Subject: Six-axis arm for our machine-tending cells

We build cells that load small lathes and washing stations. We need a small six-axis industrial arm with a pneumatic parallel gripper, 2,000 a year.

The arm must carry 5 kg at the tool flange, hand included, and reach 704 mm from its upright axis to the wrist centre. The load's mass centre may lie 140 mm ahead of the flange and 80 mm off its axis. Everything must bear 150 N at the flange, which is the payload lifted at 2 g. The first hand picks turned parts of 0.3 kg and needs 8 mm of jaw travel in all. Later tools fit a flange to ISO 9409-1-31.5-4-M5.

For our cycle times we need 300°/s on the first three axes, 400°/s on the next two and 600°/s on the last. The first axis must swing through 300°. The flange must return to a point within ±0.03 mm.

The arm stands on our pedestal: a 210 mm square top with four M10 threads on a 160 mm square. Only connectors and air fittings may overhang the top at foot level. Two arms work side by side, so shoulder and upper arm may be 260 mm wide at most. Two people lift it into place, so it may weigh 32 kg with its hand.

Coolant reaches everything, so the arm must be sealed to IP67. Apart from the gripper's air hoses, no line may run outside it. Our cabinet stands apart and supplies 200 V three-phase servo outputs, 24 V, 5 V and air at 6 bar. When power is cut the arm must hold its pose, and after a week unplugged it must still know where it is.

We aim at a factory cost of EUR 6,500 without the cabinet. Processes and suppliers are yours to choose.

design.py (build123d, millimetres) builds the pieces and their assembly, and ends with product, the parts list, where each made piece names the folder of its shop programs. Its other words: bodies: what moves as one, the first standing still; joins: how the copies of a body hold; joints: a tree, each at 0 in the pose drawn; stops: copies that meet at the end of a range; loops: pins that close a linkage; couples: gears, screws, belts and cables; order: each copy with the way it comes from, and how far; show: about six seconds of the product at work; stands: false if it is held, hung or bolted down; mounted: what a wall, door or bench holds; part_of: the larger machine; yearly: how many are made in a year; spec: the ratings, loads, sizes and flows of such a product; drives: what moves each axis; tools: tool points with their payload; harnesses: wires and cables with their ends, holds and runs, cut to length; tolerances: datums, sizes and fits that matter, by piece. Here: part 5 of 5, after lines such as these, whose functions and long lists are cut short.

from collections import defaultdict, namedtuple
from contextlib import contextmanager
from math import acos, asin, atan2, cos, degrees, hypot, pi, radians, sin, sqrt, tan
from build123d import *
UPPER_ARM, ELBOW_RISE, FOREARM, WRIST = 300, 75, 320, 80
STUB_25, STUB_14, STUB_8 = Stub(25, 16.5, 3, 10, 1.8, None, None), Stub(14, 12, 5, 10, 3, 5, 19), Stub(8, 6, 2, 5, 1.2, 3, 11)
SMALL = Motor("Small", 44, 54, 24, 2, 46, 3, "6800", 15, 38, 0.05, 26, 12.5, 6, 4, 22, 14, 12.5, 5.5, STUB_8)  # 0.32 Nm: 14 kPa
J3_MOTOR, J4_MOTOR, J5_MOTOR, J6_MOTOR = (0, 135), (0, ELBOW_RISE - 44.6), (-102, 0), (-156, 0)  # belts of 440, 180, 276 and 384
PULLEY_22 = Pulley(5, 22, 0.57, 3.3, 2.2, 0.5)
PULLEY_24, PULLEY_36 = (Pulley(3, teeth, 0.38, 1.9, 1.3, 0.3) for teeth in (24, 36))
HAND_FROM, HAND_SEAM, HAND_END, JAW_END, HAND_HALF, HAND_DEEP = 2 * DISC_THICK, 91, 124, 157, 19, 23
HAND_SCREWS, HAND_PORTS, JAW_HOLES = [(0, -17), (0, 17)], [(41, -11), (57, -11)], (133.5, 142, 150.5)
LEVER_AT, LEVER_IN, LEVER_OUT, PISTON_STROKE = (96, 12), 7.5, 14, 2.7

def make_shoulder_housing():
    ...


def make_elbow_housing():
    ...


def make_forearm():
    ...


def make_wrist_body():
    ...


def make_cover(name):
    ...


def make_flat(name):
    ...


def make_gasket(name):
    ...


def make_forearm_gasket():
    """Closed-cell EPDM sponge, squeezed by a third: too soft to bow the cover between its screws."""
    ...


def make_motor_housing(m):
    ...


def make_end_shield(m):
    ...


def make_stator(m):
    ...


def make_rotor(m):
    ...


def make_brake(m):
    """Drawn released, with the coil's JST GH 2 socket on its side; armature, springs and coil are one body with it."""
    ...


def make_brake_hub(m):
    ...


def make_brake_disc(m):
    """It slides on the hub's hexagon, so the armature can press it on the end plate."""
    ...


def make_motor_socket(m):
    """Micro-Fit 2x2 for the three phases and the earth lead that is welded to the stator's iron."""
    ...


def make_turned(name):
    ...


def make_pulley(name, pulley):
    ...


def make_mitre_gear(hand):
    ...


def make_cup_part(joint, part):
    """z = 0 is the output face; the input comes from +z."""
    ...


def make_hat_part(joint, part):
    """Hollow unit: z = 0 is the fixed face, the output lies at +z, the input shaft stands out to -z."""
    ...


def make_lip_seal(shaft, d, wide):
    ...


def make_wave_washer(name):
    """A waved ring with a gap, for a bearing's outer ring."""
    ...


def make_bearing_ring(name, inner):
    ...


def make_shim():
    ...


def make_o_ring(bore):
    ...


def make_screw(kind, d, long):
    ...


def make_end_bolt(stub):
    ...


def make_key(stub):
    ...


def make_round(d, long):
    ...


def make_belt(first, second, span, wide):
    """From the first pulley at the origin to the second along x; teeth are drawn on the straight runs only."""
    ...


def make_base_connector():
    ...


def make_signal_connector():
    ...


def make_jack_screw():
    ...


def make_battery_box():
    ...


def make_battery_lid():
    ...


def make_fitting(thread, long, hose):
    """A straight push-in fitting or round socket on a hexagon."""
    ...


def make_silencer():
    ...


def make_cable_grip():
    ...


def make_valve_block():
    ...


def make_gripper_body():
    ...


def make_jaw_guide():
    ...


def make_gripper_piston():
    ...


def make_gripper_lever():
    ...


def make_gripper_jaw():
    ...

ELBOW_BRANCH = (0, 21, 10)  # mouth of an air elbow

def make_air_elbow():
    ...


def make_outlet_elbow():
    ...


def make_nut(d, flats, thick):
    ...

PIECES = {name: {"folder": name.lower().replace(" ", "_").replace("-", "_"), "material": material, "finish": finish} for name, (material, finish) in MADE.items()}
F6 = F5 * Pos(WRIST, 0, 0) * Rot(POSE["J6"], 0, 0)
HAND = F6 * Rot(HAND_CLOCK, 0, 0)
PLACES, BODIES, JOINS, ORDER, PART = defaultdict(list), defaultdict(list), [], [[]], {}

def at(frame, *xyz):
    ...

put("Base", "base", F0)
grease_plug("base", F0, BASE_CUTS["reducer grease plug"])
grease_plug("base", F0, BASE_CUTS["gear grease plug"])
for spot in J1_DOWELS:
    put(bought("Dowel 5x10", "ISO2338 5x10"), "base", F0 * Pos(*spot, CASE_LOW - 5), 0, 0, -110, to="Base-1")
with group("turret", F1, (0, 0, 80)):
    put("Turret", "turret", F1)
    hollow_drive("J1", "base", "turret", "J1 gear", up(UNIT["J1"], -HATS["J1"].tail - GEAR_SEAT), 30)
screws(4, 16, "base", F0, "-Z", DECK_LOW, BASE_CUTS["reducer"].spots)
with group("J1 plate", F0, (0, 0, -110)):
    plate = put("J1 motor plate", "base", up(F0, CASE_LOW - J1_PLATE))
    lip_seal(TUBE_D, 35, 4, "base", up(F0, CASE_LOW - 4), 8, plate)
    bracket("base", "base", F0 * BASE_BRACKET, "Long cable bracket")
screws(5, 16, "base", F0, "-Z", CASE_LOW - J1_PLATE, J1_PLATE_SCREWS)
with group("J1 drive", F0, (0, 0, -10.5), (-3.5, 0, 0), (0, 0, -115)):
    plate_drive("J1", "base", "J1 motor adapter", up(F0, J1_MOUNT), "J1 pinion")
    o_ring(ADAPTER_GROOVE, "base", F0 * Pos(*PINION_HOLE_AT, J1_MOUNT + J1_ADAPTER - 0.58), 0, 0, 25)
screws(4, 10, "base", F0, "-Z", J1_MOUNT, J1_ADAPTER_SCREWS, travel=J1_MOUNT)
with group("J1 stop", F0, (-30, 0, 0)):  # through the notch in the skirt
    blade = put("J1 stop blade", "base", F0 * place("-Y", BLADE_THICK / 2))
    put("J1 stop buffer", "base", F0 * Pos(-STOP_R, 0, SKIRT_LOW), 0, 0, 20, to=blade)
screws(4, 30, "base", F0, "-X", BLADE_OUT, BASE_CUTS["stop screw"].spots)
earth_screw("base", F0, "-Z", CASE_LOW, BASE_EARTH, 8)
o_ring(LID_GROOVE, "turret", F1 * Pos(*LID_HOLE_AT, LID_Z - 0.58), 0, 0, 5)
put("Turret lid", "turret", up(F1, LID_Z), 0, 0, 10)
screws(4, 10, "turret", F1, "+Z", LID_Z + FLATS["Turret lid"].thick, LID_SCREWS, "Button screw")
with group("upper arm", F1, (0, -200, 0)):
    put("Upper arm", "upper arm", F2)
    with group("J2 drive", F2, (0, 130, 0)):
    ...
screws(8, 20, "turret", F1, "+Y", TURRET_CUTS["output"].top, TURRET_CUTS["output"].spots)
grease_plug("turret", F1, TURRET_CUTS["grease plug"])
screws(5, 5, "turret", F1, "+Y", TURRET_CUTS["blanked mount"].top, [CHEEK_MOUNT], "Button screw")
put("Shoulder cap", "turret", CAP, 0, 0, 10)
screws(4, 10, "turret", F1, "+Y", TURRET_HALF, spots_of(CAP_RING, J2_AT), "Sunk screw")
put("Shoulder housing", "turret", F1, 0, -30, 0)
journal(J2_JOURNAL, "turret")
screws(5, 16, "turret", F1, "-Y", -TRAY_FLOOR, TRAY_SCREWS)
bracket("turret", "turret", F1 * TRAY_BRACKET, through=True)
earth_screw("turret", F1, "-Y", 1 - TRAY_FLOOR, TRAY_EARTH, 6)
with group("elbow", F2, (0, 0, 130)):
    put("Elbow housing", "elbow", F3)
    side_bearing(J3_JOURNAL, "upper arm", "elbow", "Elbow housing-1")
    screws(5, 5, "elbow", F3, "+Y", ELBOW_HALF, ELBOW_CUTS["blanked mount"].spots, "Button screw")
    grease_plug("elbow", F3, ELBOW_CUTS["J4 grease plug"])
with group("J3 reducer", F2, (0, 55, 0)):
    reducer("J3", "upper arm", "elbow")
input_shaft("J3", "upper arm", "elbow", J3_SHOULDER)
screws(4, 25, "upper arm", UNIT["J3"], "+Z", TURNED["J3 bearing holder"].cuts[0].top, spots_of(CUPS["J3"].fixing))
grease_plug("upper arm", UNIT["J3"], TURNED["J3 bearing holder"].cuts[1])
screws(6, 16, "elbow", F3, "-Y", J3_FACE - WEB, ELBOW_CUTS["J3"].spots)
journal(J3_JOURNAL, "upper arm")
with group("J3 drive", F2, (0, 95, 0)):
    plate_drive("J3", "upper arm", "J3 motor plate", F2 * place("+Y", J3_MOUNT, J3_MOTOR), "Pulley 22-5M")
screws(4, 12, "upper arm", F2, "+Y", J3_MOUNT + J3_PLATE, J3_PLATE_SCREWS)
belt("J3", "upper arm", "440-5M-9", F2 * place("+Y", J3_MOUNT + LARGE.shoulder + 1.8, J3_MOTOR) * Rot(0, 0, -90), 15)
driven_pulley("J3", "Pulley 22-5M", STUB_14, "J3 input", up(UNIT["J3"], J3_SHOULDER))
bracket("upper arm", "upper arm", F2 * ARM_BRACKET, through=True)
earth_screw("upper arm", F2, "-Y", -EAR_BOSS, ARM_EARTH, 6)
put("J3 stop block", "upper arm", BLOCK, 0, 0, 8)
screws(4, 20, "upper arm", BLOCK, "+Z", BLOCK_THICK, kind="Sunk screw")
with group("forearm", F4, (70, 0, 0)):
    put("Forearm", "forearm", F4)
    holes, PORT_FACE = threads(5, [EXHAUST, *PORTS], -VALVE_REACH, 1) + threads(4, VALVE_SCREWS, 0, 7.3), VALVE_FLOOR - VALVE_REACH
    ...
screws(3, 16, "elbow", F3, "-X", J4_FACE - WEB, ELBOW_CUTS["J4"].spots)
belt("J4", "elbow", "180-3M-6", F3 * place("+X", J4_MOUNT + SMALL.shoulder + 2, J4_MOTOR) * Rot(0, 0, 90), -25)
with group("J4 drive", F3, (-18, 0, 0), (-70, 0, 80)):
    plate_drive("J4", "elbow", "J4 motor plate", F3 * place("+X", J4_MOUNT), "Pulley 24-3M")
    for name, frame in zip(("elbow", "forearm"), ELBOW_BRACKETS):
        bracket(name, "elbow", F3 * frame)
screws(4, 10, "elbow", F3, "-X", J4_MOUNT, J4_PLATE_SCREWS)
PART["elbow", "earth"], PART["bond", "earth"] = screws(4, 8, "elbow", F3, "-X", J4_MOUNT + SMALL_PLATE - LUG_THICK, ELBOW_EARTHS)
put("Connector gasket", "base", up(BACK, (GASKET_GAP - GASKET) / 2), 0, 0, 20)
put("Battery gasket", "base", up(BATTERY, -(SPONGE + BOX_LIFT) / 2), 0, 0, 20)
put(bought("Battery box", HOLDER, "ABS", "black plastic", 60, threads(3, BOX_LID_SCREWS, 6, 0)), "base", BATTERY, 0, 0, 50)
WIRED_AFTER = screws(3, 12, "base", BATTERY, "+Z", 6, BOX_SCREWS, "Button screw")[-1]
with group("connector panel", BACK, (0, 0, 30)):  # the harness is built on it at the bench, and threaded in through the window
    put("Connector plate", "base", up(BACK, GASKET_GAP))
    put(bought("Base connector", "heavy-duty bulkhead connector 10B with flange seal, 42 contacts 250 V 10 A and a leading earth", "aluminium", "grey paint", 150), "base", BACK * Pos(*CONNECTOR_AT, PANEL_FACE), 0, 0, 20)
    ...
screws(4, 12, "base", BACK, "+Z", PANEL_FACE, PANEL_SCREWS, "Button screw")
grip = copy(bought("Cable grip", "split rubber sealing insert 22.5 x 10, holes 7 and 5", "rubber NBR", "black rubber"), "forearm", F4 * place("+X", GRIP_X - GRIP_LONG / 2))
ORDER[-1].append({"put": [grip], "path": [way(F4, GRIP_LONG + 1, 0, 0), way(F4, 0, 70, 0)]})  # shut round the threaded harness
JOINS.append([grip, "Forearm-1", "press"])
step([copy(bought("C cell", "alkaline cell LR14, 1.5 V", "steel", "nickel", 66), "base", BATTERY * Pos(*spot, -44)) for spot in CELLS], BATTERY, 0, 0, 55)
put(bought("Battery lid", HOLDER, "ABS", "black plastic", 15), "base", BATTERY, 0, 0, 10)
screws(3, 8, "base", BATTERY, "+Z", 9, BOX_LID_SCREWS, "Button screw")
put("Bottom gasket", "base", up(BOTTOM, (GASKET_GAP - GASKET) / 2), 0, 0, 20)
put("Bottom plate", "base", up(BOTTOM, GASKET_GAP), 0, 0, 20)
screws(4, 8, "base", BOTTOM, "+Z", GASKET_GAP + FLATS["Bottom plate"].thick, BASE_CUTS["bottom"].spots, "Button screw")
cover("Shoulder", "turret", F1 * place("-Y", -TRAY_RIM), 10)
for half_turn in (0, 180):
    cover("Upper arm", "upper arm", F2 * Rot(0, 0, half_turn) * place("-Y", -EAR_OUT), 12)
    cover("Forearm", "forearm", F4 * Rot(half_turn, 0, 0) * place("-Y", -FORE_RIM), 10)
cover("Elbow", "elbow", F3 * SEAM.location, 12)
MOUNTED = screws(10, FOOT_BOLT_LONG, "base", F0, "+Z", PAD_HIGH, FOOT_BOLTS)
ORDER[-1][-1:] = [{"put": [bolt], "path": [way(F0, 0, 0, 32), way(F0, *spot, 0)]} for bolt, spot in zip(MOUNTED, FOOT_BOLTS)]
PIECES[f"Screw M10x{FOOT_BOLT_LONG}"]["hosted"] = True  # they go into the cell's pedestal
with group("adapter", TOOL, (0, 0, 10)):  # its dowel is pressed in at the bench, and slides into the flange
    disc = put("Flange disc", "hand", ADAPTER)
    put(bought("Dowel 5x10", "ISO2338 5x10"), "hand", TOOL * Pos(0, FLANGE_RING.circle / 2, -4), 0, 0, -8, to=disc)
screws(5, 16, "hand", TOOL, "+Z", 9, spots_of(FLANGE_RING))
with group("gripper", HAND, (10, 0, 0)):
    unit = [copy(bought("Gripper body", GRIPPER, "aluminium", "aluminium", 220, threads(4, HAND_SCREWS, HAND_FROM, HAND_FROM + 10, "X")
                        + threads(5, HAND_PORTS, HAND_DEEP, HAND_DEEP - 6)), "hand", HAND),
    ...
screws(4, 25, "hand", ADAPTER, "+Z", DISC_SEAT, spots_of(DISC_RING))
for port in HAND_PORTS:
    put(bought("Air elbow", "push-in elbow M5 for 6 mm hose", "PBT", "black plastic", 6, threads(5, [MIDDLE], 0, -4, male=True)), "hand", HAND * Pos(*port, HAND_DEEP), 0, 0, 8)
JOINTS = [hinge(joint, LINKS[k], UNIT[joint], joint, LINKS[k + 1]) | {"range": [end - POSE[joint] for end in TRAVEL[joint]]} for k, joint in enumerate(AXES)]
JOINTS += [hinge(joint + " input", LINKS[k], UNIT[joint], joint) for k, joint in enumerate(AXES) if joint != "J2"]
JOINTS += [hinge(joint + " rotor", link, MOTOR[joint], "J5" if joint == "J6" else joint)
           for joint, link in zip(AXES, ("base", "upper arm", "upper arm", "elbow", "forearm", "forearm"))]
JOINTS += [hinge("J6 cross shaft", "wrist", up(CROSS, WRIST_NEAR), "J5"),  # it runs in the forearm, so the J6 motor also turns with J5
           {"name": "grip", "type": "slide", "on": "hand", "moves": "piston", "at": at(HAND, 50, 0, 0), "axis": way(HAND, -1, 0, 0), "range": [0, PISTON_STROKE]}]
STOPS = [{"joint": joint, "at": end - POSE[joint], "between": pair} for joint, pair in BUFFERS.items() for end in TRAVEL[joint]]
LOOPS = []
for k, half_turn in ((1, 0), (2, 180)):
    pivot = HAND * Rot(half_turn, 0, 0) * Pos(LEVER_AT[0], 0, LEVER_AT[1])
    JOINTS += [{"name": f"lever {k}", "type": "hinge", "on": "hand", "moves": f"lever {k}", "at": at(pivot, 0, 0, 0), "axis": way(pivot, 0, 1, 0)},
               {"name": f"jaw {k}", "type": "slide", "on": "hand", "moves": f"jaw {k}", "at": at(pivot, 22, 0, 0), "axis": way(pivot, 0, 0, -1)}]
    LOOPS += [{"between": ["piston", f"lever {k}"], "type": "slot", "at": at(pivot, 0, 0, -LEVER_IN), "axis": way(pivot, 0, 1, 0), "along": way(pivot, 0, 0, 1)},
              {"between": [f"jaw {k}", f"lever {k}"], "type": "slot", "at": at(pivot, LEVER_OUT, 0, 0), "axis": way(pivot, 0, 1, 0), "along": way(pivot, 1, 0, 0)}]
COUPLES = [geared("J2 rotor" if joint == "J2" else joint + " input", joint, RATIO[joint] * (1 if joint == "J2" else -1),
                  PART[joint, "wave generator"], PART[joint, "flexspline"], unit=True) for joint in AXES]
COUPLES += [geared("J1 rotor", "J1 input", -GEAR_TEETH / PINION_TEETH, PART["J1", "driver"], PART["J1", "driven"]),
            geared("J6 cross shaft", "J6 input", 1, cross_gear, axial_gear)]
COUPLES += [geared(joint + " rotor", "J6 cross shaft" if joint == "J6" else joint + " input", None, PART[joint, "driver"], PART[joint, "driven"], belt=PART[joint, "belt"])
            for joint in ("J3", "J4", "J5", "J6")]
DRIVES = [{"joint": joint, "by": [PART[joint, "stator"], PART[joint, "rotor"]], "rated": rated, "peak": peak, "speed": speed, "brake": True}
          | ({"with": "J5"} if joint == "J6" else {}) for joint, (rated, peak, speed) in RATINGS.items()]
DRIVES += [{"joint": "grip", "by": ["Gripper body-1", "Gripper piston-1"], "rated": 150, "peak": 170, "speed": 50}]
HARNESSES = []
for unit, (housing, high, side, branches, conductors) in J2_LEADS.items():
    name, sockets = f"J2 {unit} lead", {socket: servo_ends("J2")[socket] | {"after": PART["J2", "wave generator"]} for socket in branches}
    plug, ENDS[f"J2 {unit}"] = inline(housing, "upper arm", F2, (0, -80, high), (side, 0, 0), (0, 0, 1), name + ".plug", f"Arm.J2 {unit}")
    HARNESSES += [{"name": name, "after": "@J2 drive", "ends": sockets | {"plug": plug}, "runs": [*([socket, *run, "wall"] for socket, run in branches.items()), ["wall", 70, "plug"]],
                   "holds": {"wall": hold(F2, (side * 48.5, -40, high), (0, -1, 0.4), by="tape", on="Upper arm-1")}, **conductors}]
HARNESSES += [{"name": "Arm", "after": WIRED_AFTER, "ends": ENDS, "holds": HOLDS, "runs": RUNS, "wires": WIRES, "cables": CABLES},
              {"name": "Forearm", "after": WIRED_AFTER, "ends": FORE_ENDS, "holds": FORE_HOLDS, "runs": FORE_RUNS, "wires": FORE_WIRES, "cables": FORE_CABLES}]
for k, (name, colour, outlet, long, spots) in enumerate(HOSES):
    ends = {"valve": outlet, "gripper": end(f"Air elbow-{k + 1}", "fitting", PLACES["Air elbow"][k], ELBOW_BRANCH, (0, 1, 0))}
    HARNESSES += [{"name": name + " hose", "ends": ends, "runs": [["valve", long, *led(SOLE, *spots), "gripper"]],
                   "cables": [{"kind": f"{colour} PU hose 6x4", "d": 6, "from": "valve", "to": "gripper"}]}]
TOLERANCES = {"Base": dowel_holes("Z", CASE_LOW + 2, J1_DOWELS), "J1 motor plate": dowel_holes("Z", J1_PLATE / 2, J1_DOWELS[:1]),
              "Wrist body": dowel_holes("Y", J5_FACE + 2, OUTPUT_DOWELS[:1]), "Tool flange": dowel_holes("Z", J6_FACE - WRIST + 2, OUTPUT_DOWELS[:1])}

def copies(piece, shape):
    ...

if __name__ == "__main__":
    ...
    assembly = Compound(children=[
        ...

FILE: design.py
        *copies("Screw M8x20", make_screw("Screw", 8, 20)),  # Screw M8x20
        *copies("Shoulder cap", make_flat("Shoulder cap")),  # Shoulder cap
        *copies("Sunk screw M4x10", make_screw("Sunk screw", 4, 10)),  # Sunk screw M4x10
        *copies("Shoulder housing", make_shoulder_housing()),  # Shoulder housing
        *copies("Cable journal", make_turned("Cable journal")),  # Cable journal
        *copies("Screw M4x10", make_screw("Screw", 4, 10)),  # Screw M4x10
        *copies("Screw M4x6", make_screw("Screw", 4, 6)),  # Screw M4x6
        *copies("Elbow housing", make_elbow_housing()),  # Elbow housing
        *copies("Button screw M5x5", make_screw("Button screw", 5, 5)),  # Button screw M5x5
        *copies("J3 circular spline", make_cup_part("J3", "circular spline")),  # J3 circular spline
        *copies("J3 bearing ring", make_cup_part("J3", "bearing ring")),  # J3 bearing ring
        *copies("J3 lip seal", make_cup_part("J3", "lip seal")),  # J3 lip seal
        *copies("J3 output flange", make_cup_part("J3", "output flange")),  # J3 output flange
        *copies("J3 flexspline", make_cup_part("J3", "flexspline")),  # J3 flexspline
        *copies("O-ring 63x1.5", make_o_ring(63)),  # O-ring 63x1.5
        *copies("J3 input shaft", make_turned("J3 input shaft")),  # J3 input shaft
        *copies("J3 wave generator", make_cup_part("J3", "wave generator")),  # J3 wave generator
        *copies("Bearing 6800 inner", make_bearing_ring("6800", True)),  # Bearing 6800 inner
        *copies("Bearing 6800 outer", make_bearing_ring("6800", False)),  # Bearing 6800 outer
        *copies("J3 bearing holder", make_turned("J3 bearing holder")),  # J3 bearing holder
        *copies("Lip seal 20x30x4", make_lip_seal(20, 30, 4)),  # Lip seal 20x30x4
        *copies("Screw M4x25", make_screw("Screw", 4, 25)),  # Screw M4x25
        *copies("Screw M6x16", make_screw("Screw", 6, 16)),  # Screw M6x16
        *copies("J3 motor plate", make_flat("J3 motor plate")),  # J3 motor plate
        *copies("Pulley 22-5M", make_pulley("Pulley 22-5M", PULLEY_22)),  # Pulley 22-5M
        *copies("Screw M4x12", make_screw("Screw", 4, 12)),  # Screw M4x12
        *copies("J3 belt", make_belt(PULLEY_22, PULLEY_22, UPPER_ARM - J3_MOTOR[1], 9)),  # J3 belt
        *copies("J3 stop block", make_flat("J3 stop block")),  # J3 stop block
        *copies("Sunk screw M4x20", make_screw("Sunk screw", 4, 20)),  # Sunk screw M4x20
        *copies("Forearm", make_forearm()),  # Forearm
        *copies("Valve block", make_valve_block()),  # Valve block
        *copies("O-ring 33.5x1.5", make_o_ring(33.5)),  # O-ring 33.5x1.5
        *copies("Blanking plug", make_screw("Button screw", 5, 4)),  # Blanking plug
        *copies("Button screw M4x10", make_screw("Button screw", 4, 10)),  # Button screw M4x10
        *copies("Silencer", make_silencer()),  # Silencer
        *copies("Outlet elbow", make_outlet_elbow()),  # Outlet elbow
        *copies("Air outlet", make_fitting(5, 4, 6)),  # Air outlet
        *copies("Tool socket", make_fitting(10, 8, 8)),  # Tool socket
        *copies("Wrist body", make_wrist_body()),  # Wrist body
        *copies("J5 circular spline", make_cup_part("J5", "circular spline")),  # J5 circular spline
        *copies("J5 bearing ring", make_cup_part("J5", "bearing ring")),  # J5 bearing ring
        *copies("J5 lip seal", make_cup_part("J5", "lip seal")),  # J5 lip seal
        *copies("J5 output flange", make_cup_part("J5", "output flange")),  # J5 output flange
        *copies("J5 flexspline", make_cup_part("J5", "flexspline")),  # J5 flexspline
        *copies("O-ring 58x1.5", make_o_ring(58)),  # O-ring 58x1.5
        *copies("Grease plug M3", make_screw("Button screw", 3, 4)),  # Grease plug M3
        *copies("Dowel 4x8", make_round(4, 8)),  # Dowel 4x8
        *copies("Screw M3x8", make_screw("Screw", 3, 8)),  # Screw M3x8
        *copies("Mitre cartridge", make_turned("Mitre cartridge")),  # Mitre cartridge
        *copies("Lip seal 12x19x3", make_lip_seal(12, 19, 3)),  # Lip seal 12x19x3
        *copies("Mitre shaft", make_turned("Mitre shaft")),  # Mitre shaft
        *copies("Mitre spacer", make_turned("Mitre spacer")),  # Mitre spacer
        *copies("Wave washer 6800", make_wave_washer("6800")),  # Wave washer 6800
        *copies("Wave washer 6800 stiff", make_wave_washer("6800 stiff")),  # Wave washer 6800 stiff
        *copies("Mitre shim", make_shim()),  # Mitre shim
        *copies("Left mitre gear", make_mitre_gear("Left")),  # Left mitre gear
        *copies("Right mitre gear", make_mitre_gear("Right")),  # Right mitre gear
        *copies("Key 2x2x5", make_key(STUB_8)),  # Key 2x2x5
        *copies("J6 wave generator", make_cup_part("J6", "wave generator")),  # J6 wave generator
        *copies("End bolt M3", make_end_bolt(STUB_8)),  # End bolt M3
        *copies("J6 circular spline", make_cup_part("J6", "circular spline")),  # J6 circular spline
        *copies("J6 bearing ring", make_cup_part("J6", "bearing ring")),  # J6 bearing ring
        *copies("J6 lip seal", make_cup_part("J6", "lip seal")),  # J6 lip seal
        *copies("J6 output flange", make_cup_part("J6", "output flange")),  # J6 output flange
        *copies("J6 flexspline", make_cup_part("J6", "flexspline")),  # J6 flexspline
        *copies("O-ring 52x1.5", make_o_ring(52)),  # O-ring 52x1.5
        *copies("Screw M3x20", make_screw("Screw", 3, 20)),  # Screw M3x20
        *copies("Tool flange", make_turned("Tool flange")),  # Tool flange
        *copies("Bearing 6805 inner", make_bearing_ring("6805", True)),  # Bearing 6805 inner
        *copies("Bearing 6805 outer", make_bearing_ring("6805", False)),  # Bearing 6805 outer
        *copies("Lip seal 28x37x4", make_lip_seal(28, 37, 4)),  # Lip seal 28x37x4
        *copies("J5 input shaft", make_turned("J5 input shaft")),  # J5 input shaft
        *copies("J5 wave generator", make_cup_part("J5", "wave generator")),  # J5 wave generator
        *copies("Bearing 686 inner", make_bearing_ring("686", True)),  # Bearing 686 inner
        *copies("Bearing 686 outer", make_bearing_ring("686", False)),  # Bearing 686 outer
        *copies("J5 bearing holder", make_turned("J5 bearing holder")),  # J5 bearing holder
        *copies("Small motor housing", make_motor_housing(SMALL)),  # Small motor housing
        *copies("Small stator", make_stator(SMALL)),  # Small stator
        *copies("Small motor socket", make_motor_socket(SMALL)),  # Small motor socket
        *copies("Small motor shaft", make_turned("Small motor shaft")),  # Small motor shaft
        *copies("Small rotor", make_rotor(SMALL)),  # Small rotor
        *copies("Small end shield", make_end_shield(SMALL)),  # Small end shield
        *copies("Small brake hub", make_brake_hub(SMALL)),  # Small brake hub
        *copies("Small brake disc", make_brake_disc(SMALL)),  # Small brake disc
        *copies("Small brake", make_brake(SMALL)),  # Small brake
        *copies("Screw M3x25", make_screw("Screw", 3, 25)),  # Screw M3x25
        *copies("Wrist motor plate", make_flat("Wrist motor plate")),  # Wrist motor plate
        *copies("Sunk screw M3x8", make_screw("Sunk screw", 3, 8)),  # Sunk screw M3x8
        *copies("Pulley 24-3M", make_pulley("Pulley 24-3M", PULLEY_24)),  # Pulley 24-3M
        *copies("J5 belt", make_belt(PULLEY_24, PULLEY_24, -J5_MOTOR[0], 6)),  # J5 belt
        *copies("J6 belt", make_belt(PULLEY_24, PULLEY_24, -J6_MOTOR[0], 6)),  # J6 belt
        *copies("Pulley 24-3M driven", make_pulley("Pulley 24-3M driven", PULLEY_24)),  # Pulley 24-3M driven
        *copies("J4 guide tube", make_turned("J4 guide tube")),  # J4 guide tube
        *copies("J4 circular spline", make_hat_part("J4", "circular spline")),  # J4 circular spline
        *copies("J4 bearing ring", make_hat_part("J4", "bearing ring")),  # J4 bearing ring
        *copies("J4 lip seal", make_hat_part("J4", "lip seal")),  # J4 lip seal
        *copies("J4 output flange", make_hat_part("J4", "output flange")),  # J4 output flange
        *copies("J4 flexspline", make_hat_part("J4", "flexspline")),  # J4 flexspline
        *copies("J4 wave generator", make_hat_part("J4", "wave generator")),  # J4 wave generator
        *copies("Key 3x3x10", make_key(STUB_25)),  # Key 3x3x10
        *copies("Pulley 36-3M", make_pulley("Pulley 36-3M", PULLEY_36)),  # Pulley 36-3M
        *copies("Set screw M3x5", make_screw("Set screw", 3, 5)),  # Set screw M3x5
        *copies("Screw M3x16", make_screw("Screw", 3, 16)),  # Screw M3x16
        *copies("J4 belt", make_belt(PULLEY_24, PULLEY_36, ELBOW_RISE - J4_MOTOR[1], 6)),  # J4 belt
        *copies("J4 motor plate", make_flat("J4 motor plate")),  # J4 motor plate
        *copies("Connector gasket", make_flat("Connector gasket")),  # Connector gasket
        *copies("Connector plate", make_flat("Connector plate")),  # Connector plate
        *copies("Base connector", make_base_connector()),  # Base connector
        *copies("Signal connector", make_signal_connector()),  # Signal connector
        *copies("Jack screw", make_jack_screw()),  # Jack screw
        *copies("Air inlet", make_fitting(10, 12, 6)),  # Air inlet
        *copies("Nut M10", make_nut(10, 16, 5)),  # Nut M10
        *copies("Button screw M4x12", make_screw("Button screw", 4, 12)),  # Button screw M4x12
        *copies("Battery gasket", make_flat("Battery gasket")),  # Battery gasket
        *copies("Battery box", make_battery_box()),  # Battery box
        *copies("Button screw M3x12", make_screw("Button screw", 3, 12)),  # Button screw M3x12
        *copies("Cable grip", make_cable_grip()),  # Cable grip
        *copies("C cell", make_round(26.2, 50)),  # C cell
        *copies("Battery lid", make_battery_lid()),  # Battery lid
        *copies("Button screw M3x8", make_screw("Button screw", 3, 8)),  # Button screw M3x8
        *copies("Bottom gasket", make_flat("Bottom gasket")),  # Bottom gasket
        *copies("Bottom plate", make_flat("Bottom plate")),  # Bottom plate
        *copies("Shoulder gasket", make_gasket("Shoulder")),  # Shoulder gasket
        *copies("Shoulder cover", make_cover("Shoulder")),  # Shoulder cover
        *copies("Upper arm gasket", make_gasket("Upper arm")),  # Upper arm gasket
        *copies("Upper arm cover", make_cover("Upper arm")),  # Upper arm cover
        *copies("Forearm gasket", make_forearm_gasket()),  # Forearm gasket
        *copies("Forearm cover", make_cover("Forearm")),  # Forearm cover
        *copies("Screw M3x10", make_screw("Screw", 3, 10)),  # Screw M3x10
        *copies("Seal screw M3x10", make_screw("Screw", 3, 10)),  # Seal screw M3x10
        *copies("Elbow gasket", make_gasket("Elbow")),  # Elbow gasket
        *copies("Elbow cover", make_cover("Elbow")),  # Elbow cover
        *copies("Screw M10x30", make_screw("Screw", 10, 30)),  # Screw M10x30
        *copies("Dowel 5x10", make_round(5, 10)),  # Dowel 5x10
        *copies("Flange disc", make_turned("Flange disc")),  # Flange disc
        *copies("Gripper body", make_gripper_body()),  # Gripper body
        *copies("Jaw guide", make_jaw_guide()),  # Jaw guide
        *copies("Gripper piston", make_gripper_piston()),  # Gripper piston
        *copies("Gripper lever", make_gripper_lever()),  # Gripper lever
        *copies("Gripper jaw", make_gripper_jaw()),  # Gripper jaw
        *copies("Gripper disc", make_turned("Gripper disc")),  # Gripper disc
        *copies("Air elbow", make_air_elbow()),  # Air elbow
    ])

product = {
    "name": "Six-axis bench robot with parallel gripper",
    "yearly": 2000,
    "pieces": PIECES,
    "bodies": dict(BODIES),
    "joins": JOINS,
    "joints": JOINTS,
    "loops": LOOPS,
    "stops": [{"joint": "grip", "at": end, "between": ["Gripper piston-1", "Gripper body-1"]} for end in (0, PISTON_STROKE)] + STOPS,
    "couples": COUPLES,
    "drives": DRIVES,
    "tools": [{"on": "Tool flange-1", "at": at(F6, 0, 0, 0), "payload_kg": 5}],
    "harnesses": HARNESSES,
    "tolerances": TOLERANCES,
    "order": ORDER[0],
    "stands": False,
    "part_of": "robot cell with its pedestal",
    "mounted": ["Base-1", *MOUNTED],
    "spec": {"grams": 27800, "ip": 67, "mates": [["Tool flange-1", "PCD 31.5"], ["Base-1", "holes 160"]],
             "loads": [{"on": "Tool flange-1", "newtons": 150, "way": [0, 0, -1], "at": at(F6, 0, 0, 0)}],  # the payload, lifted at 2 g
             "flows": [{"of": "air", "bar": 6, "in": at(HAND, x, y + ELBOW_BRANCH[1] - 2, HAND_DEEP + ELBOW_BRANCH[2]), "out": at(HAND, x, -6, 0), "bore": 1.5} for x, y in HAND_PORTS]},
    "show": [{"move": {"J2": 10, "J3": 2, "J5": 8}, "seconds": 0.8},
             {"move": {"grip": PISTON_STROKE}, "seconds": 0.4},
             {"move": {"J1": 45, "J2": -35, "J3": 15, "J4": 60, "J5": 20, "J6": 45}, "seconds": 1.3},
             {"move": {"J1": 90, "J2": 10, "J3": 2, "J4": 0, "J5": 8, "J6": 80}, "seconds": 1.2},
             {"move": {"grip": 0}, "seconds": 0.4},
             {"move": {"J1": -85, "J2": -45, "J3": 35, "J4": -80, "J5": 60, "J6": 0}, "seconds": 1.6},
             {"move": {"J1": 0, "J2": 0, "J3": 0, "J4": 0, "J5": 0}, "seconds": 1.3}],
}
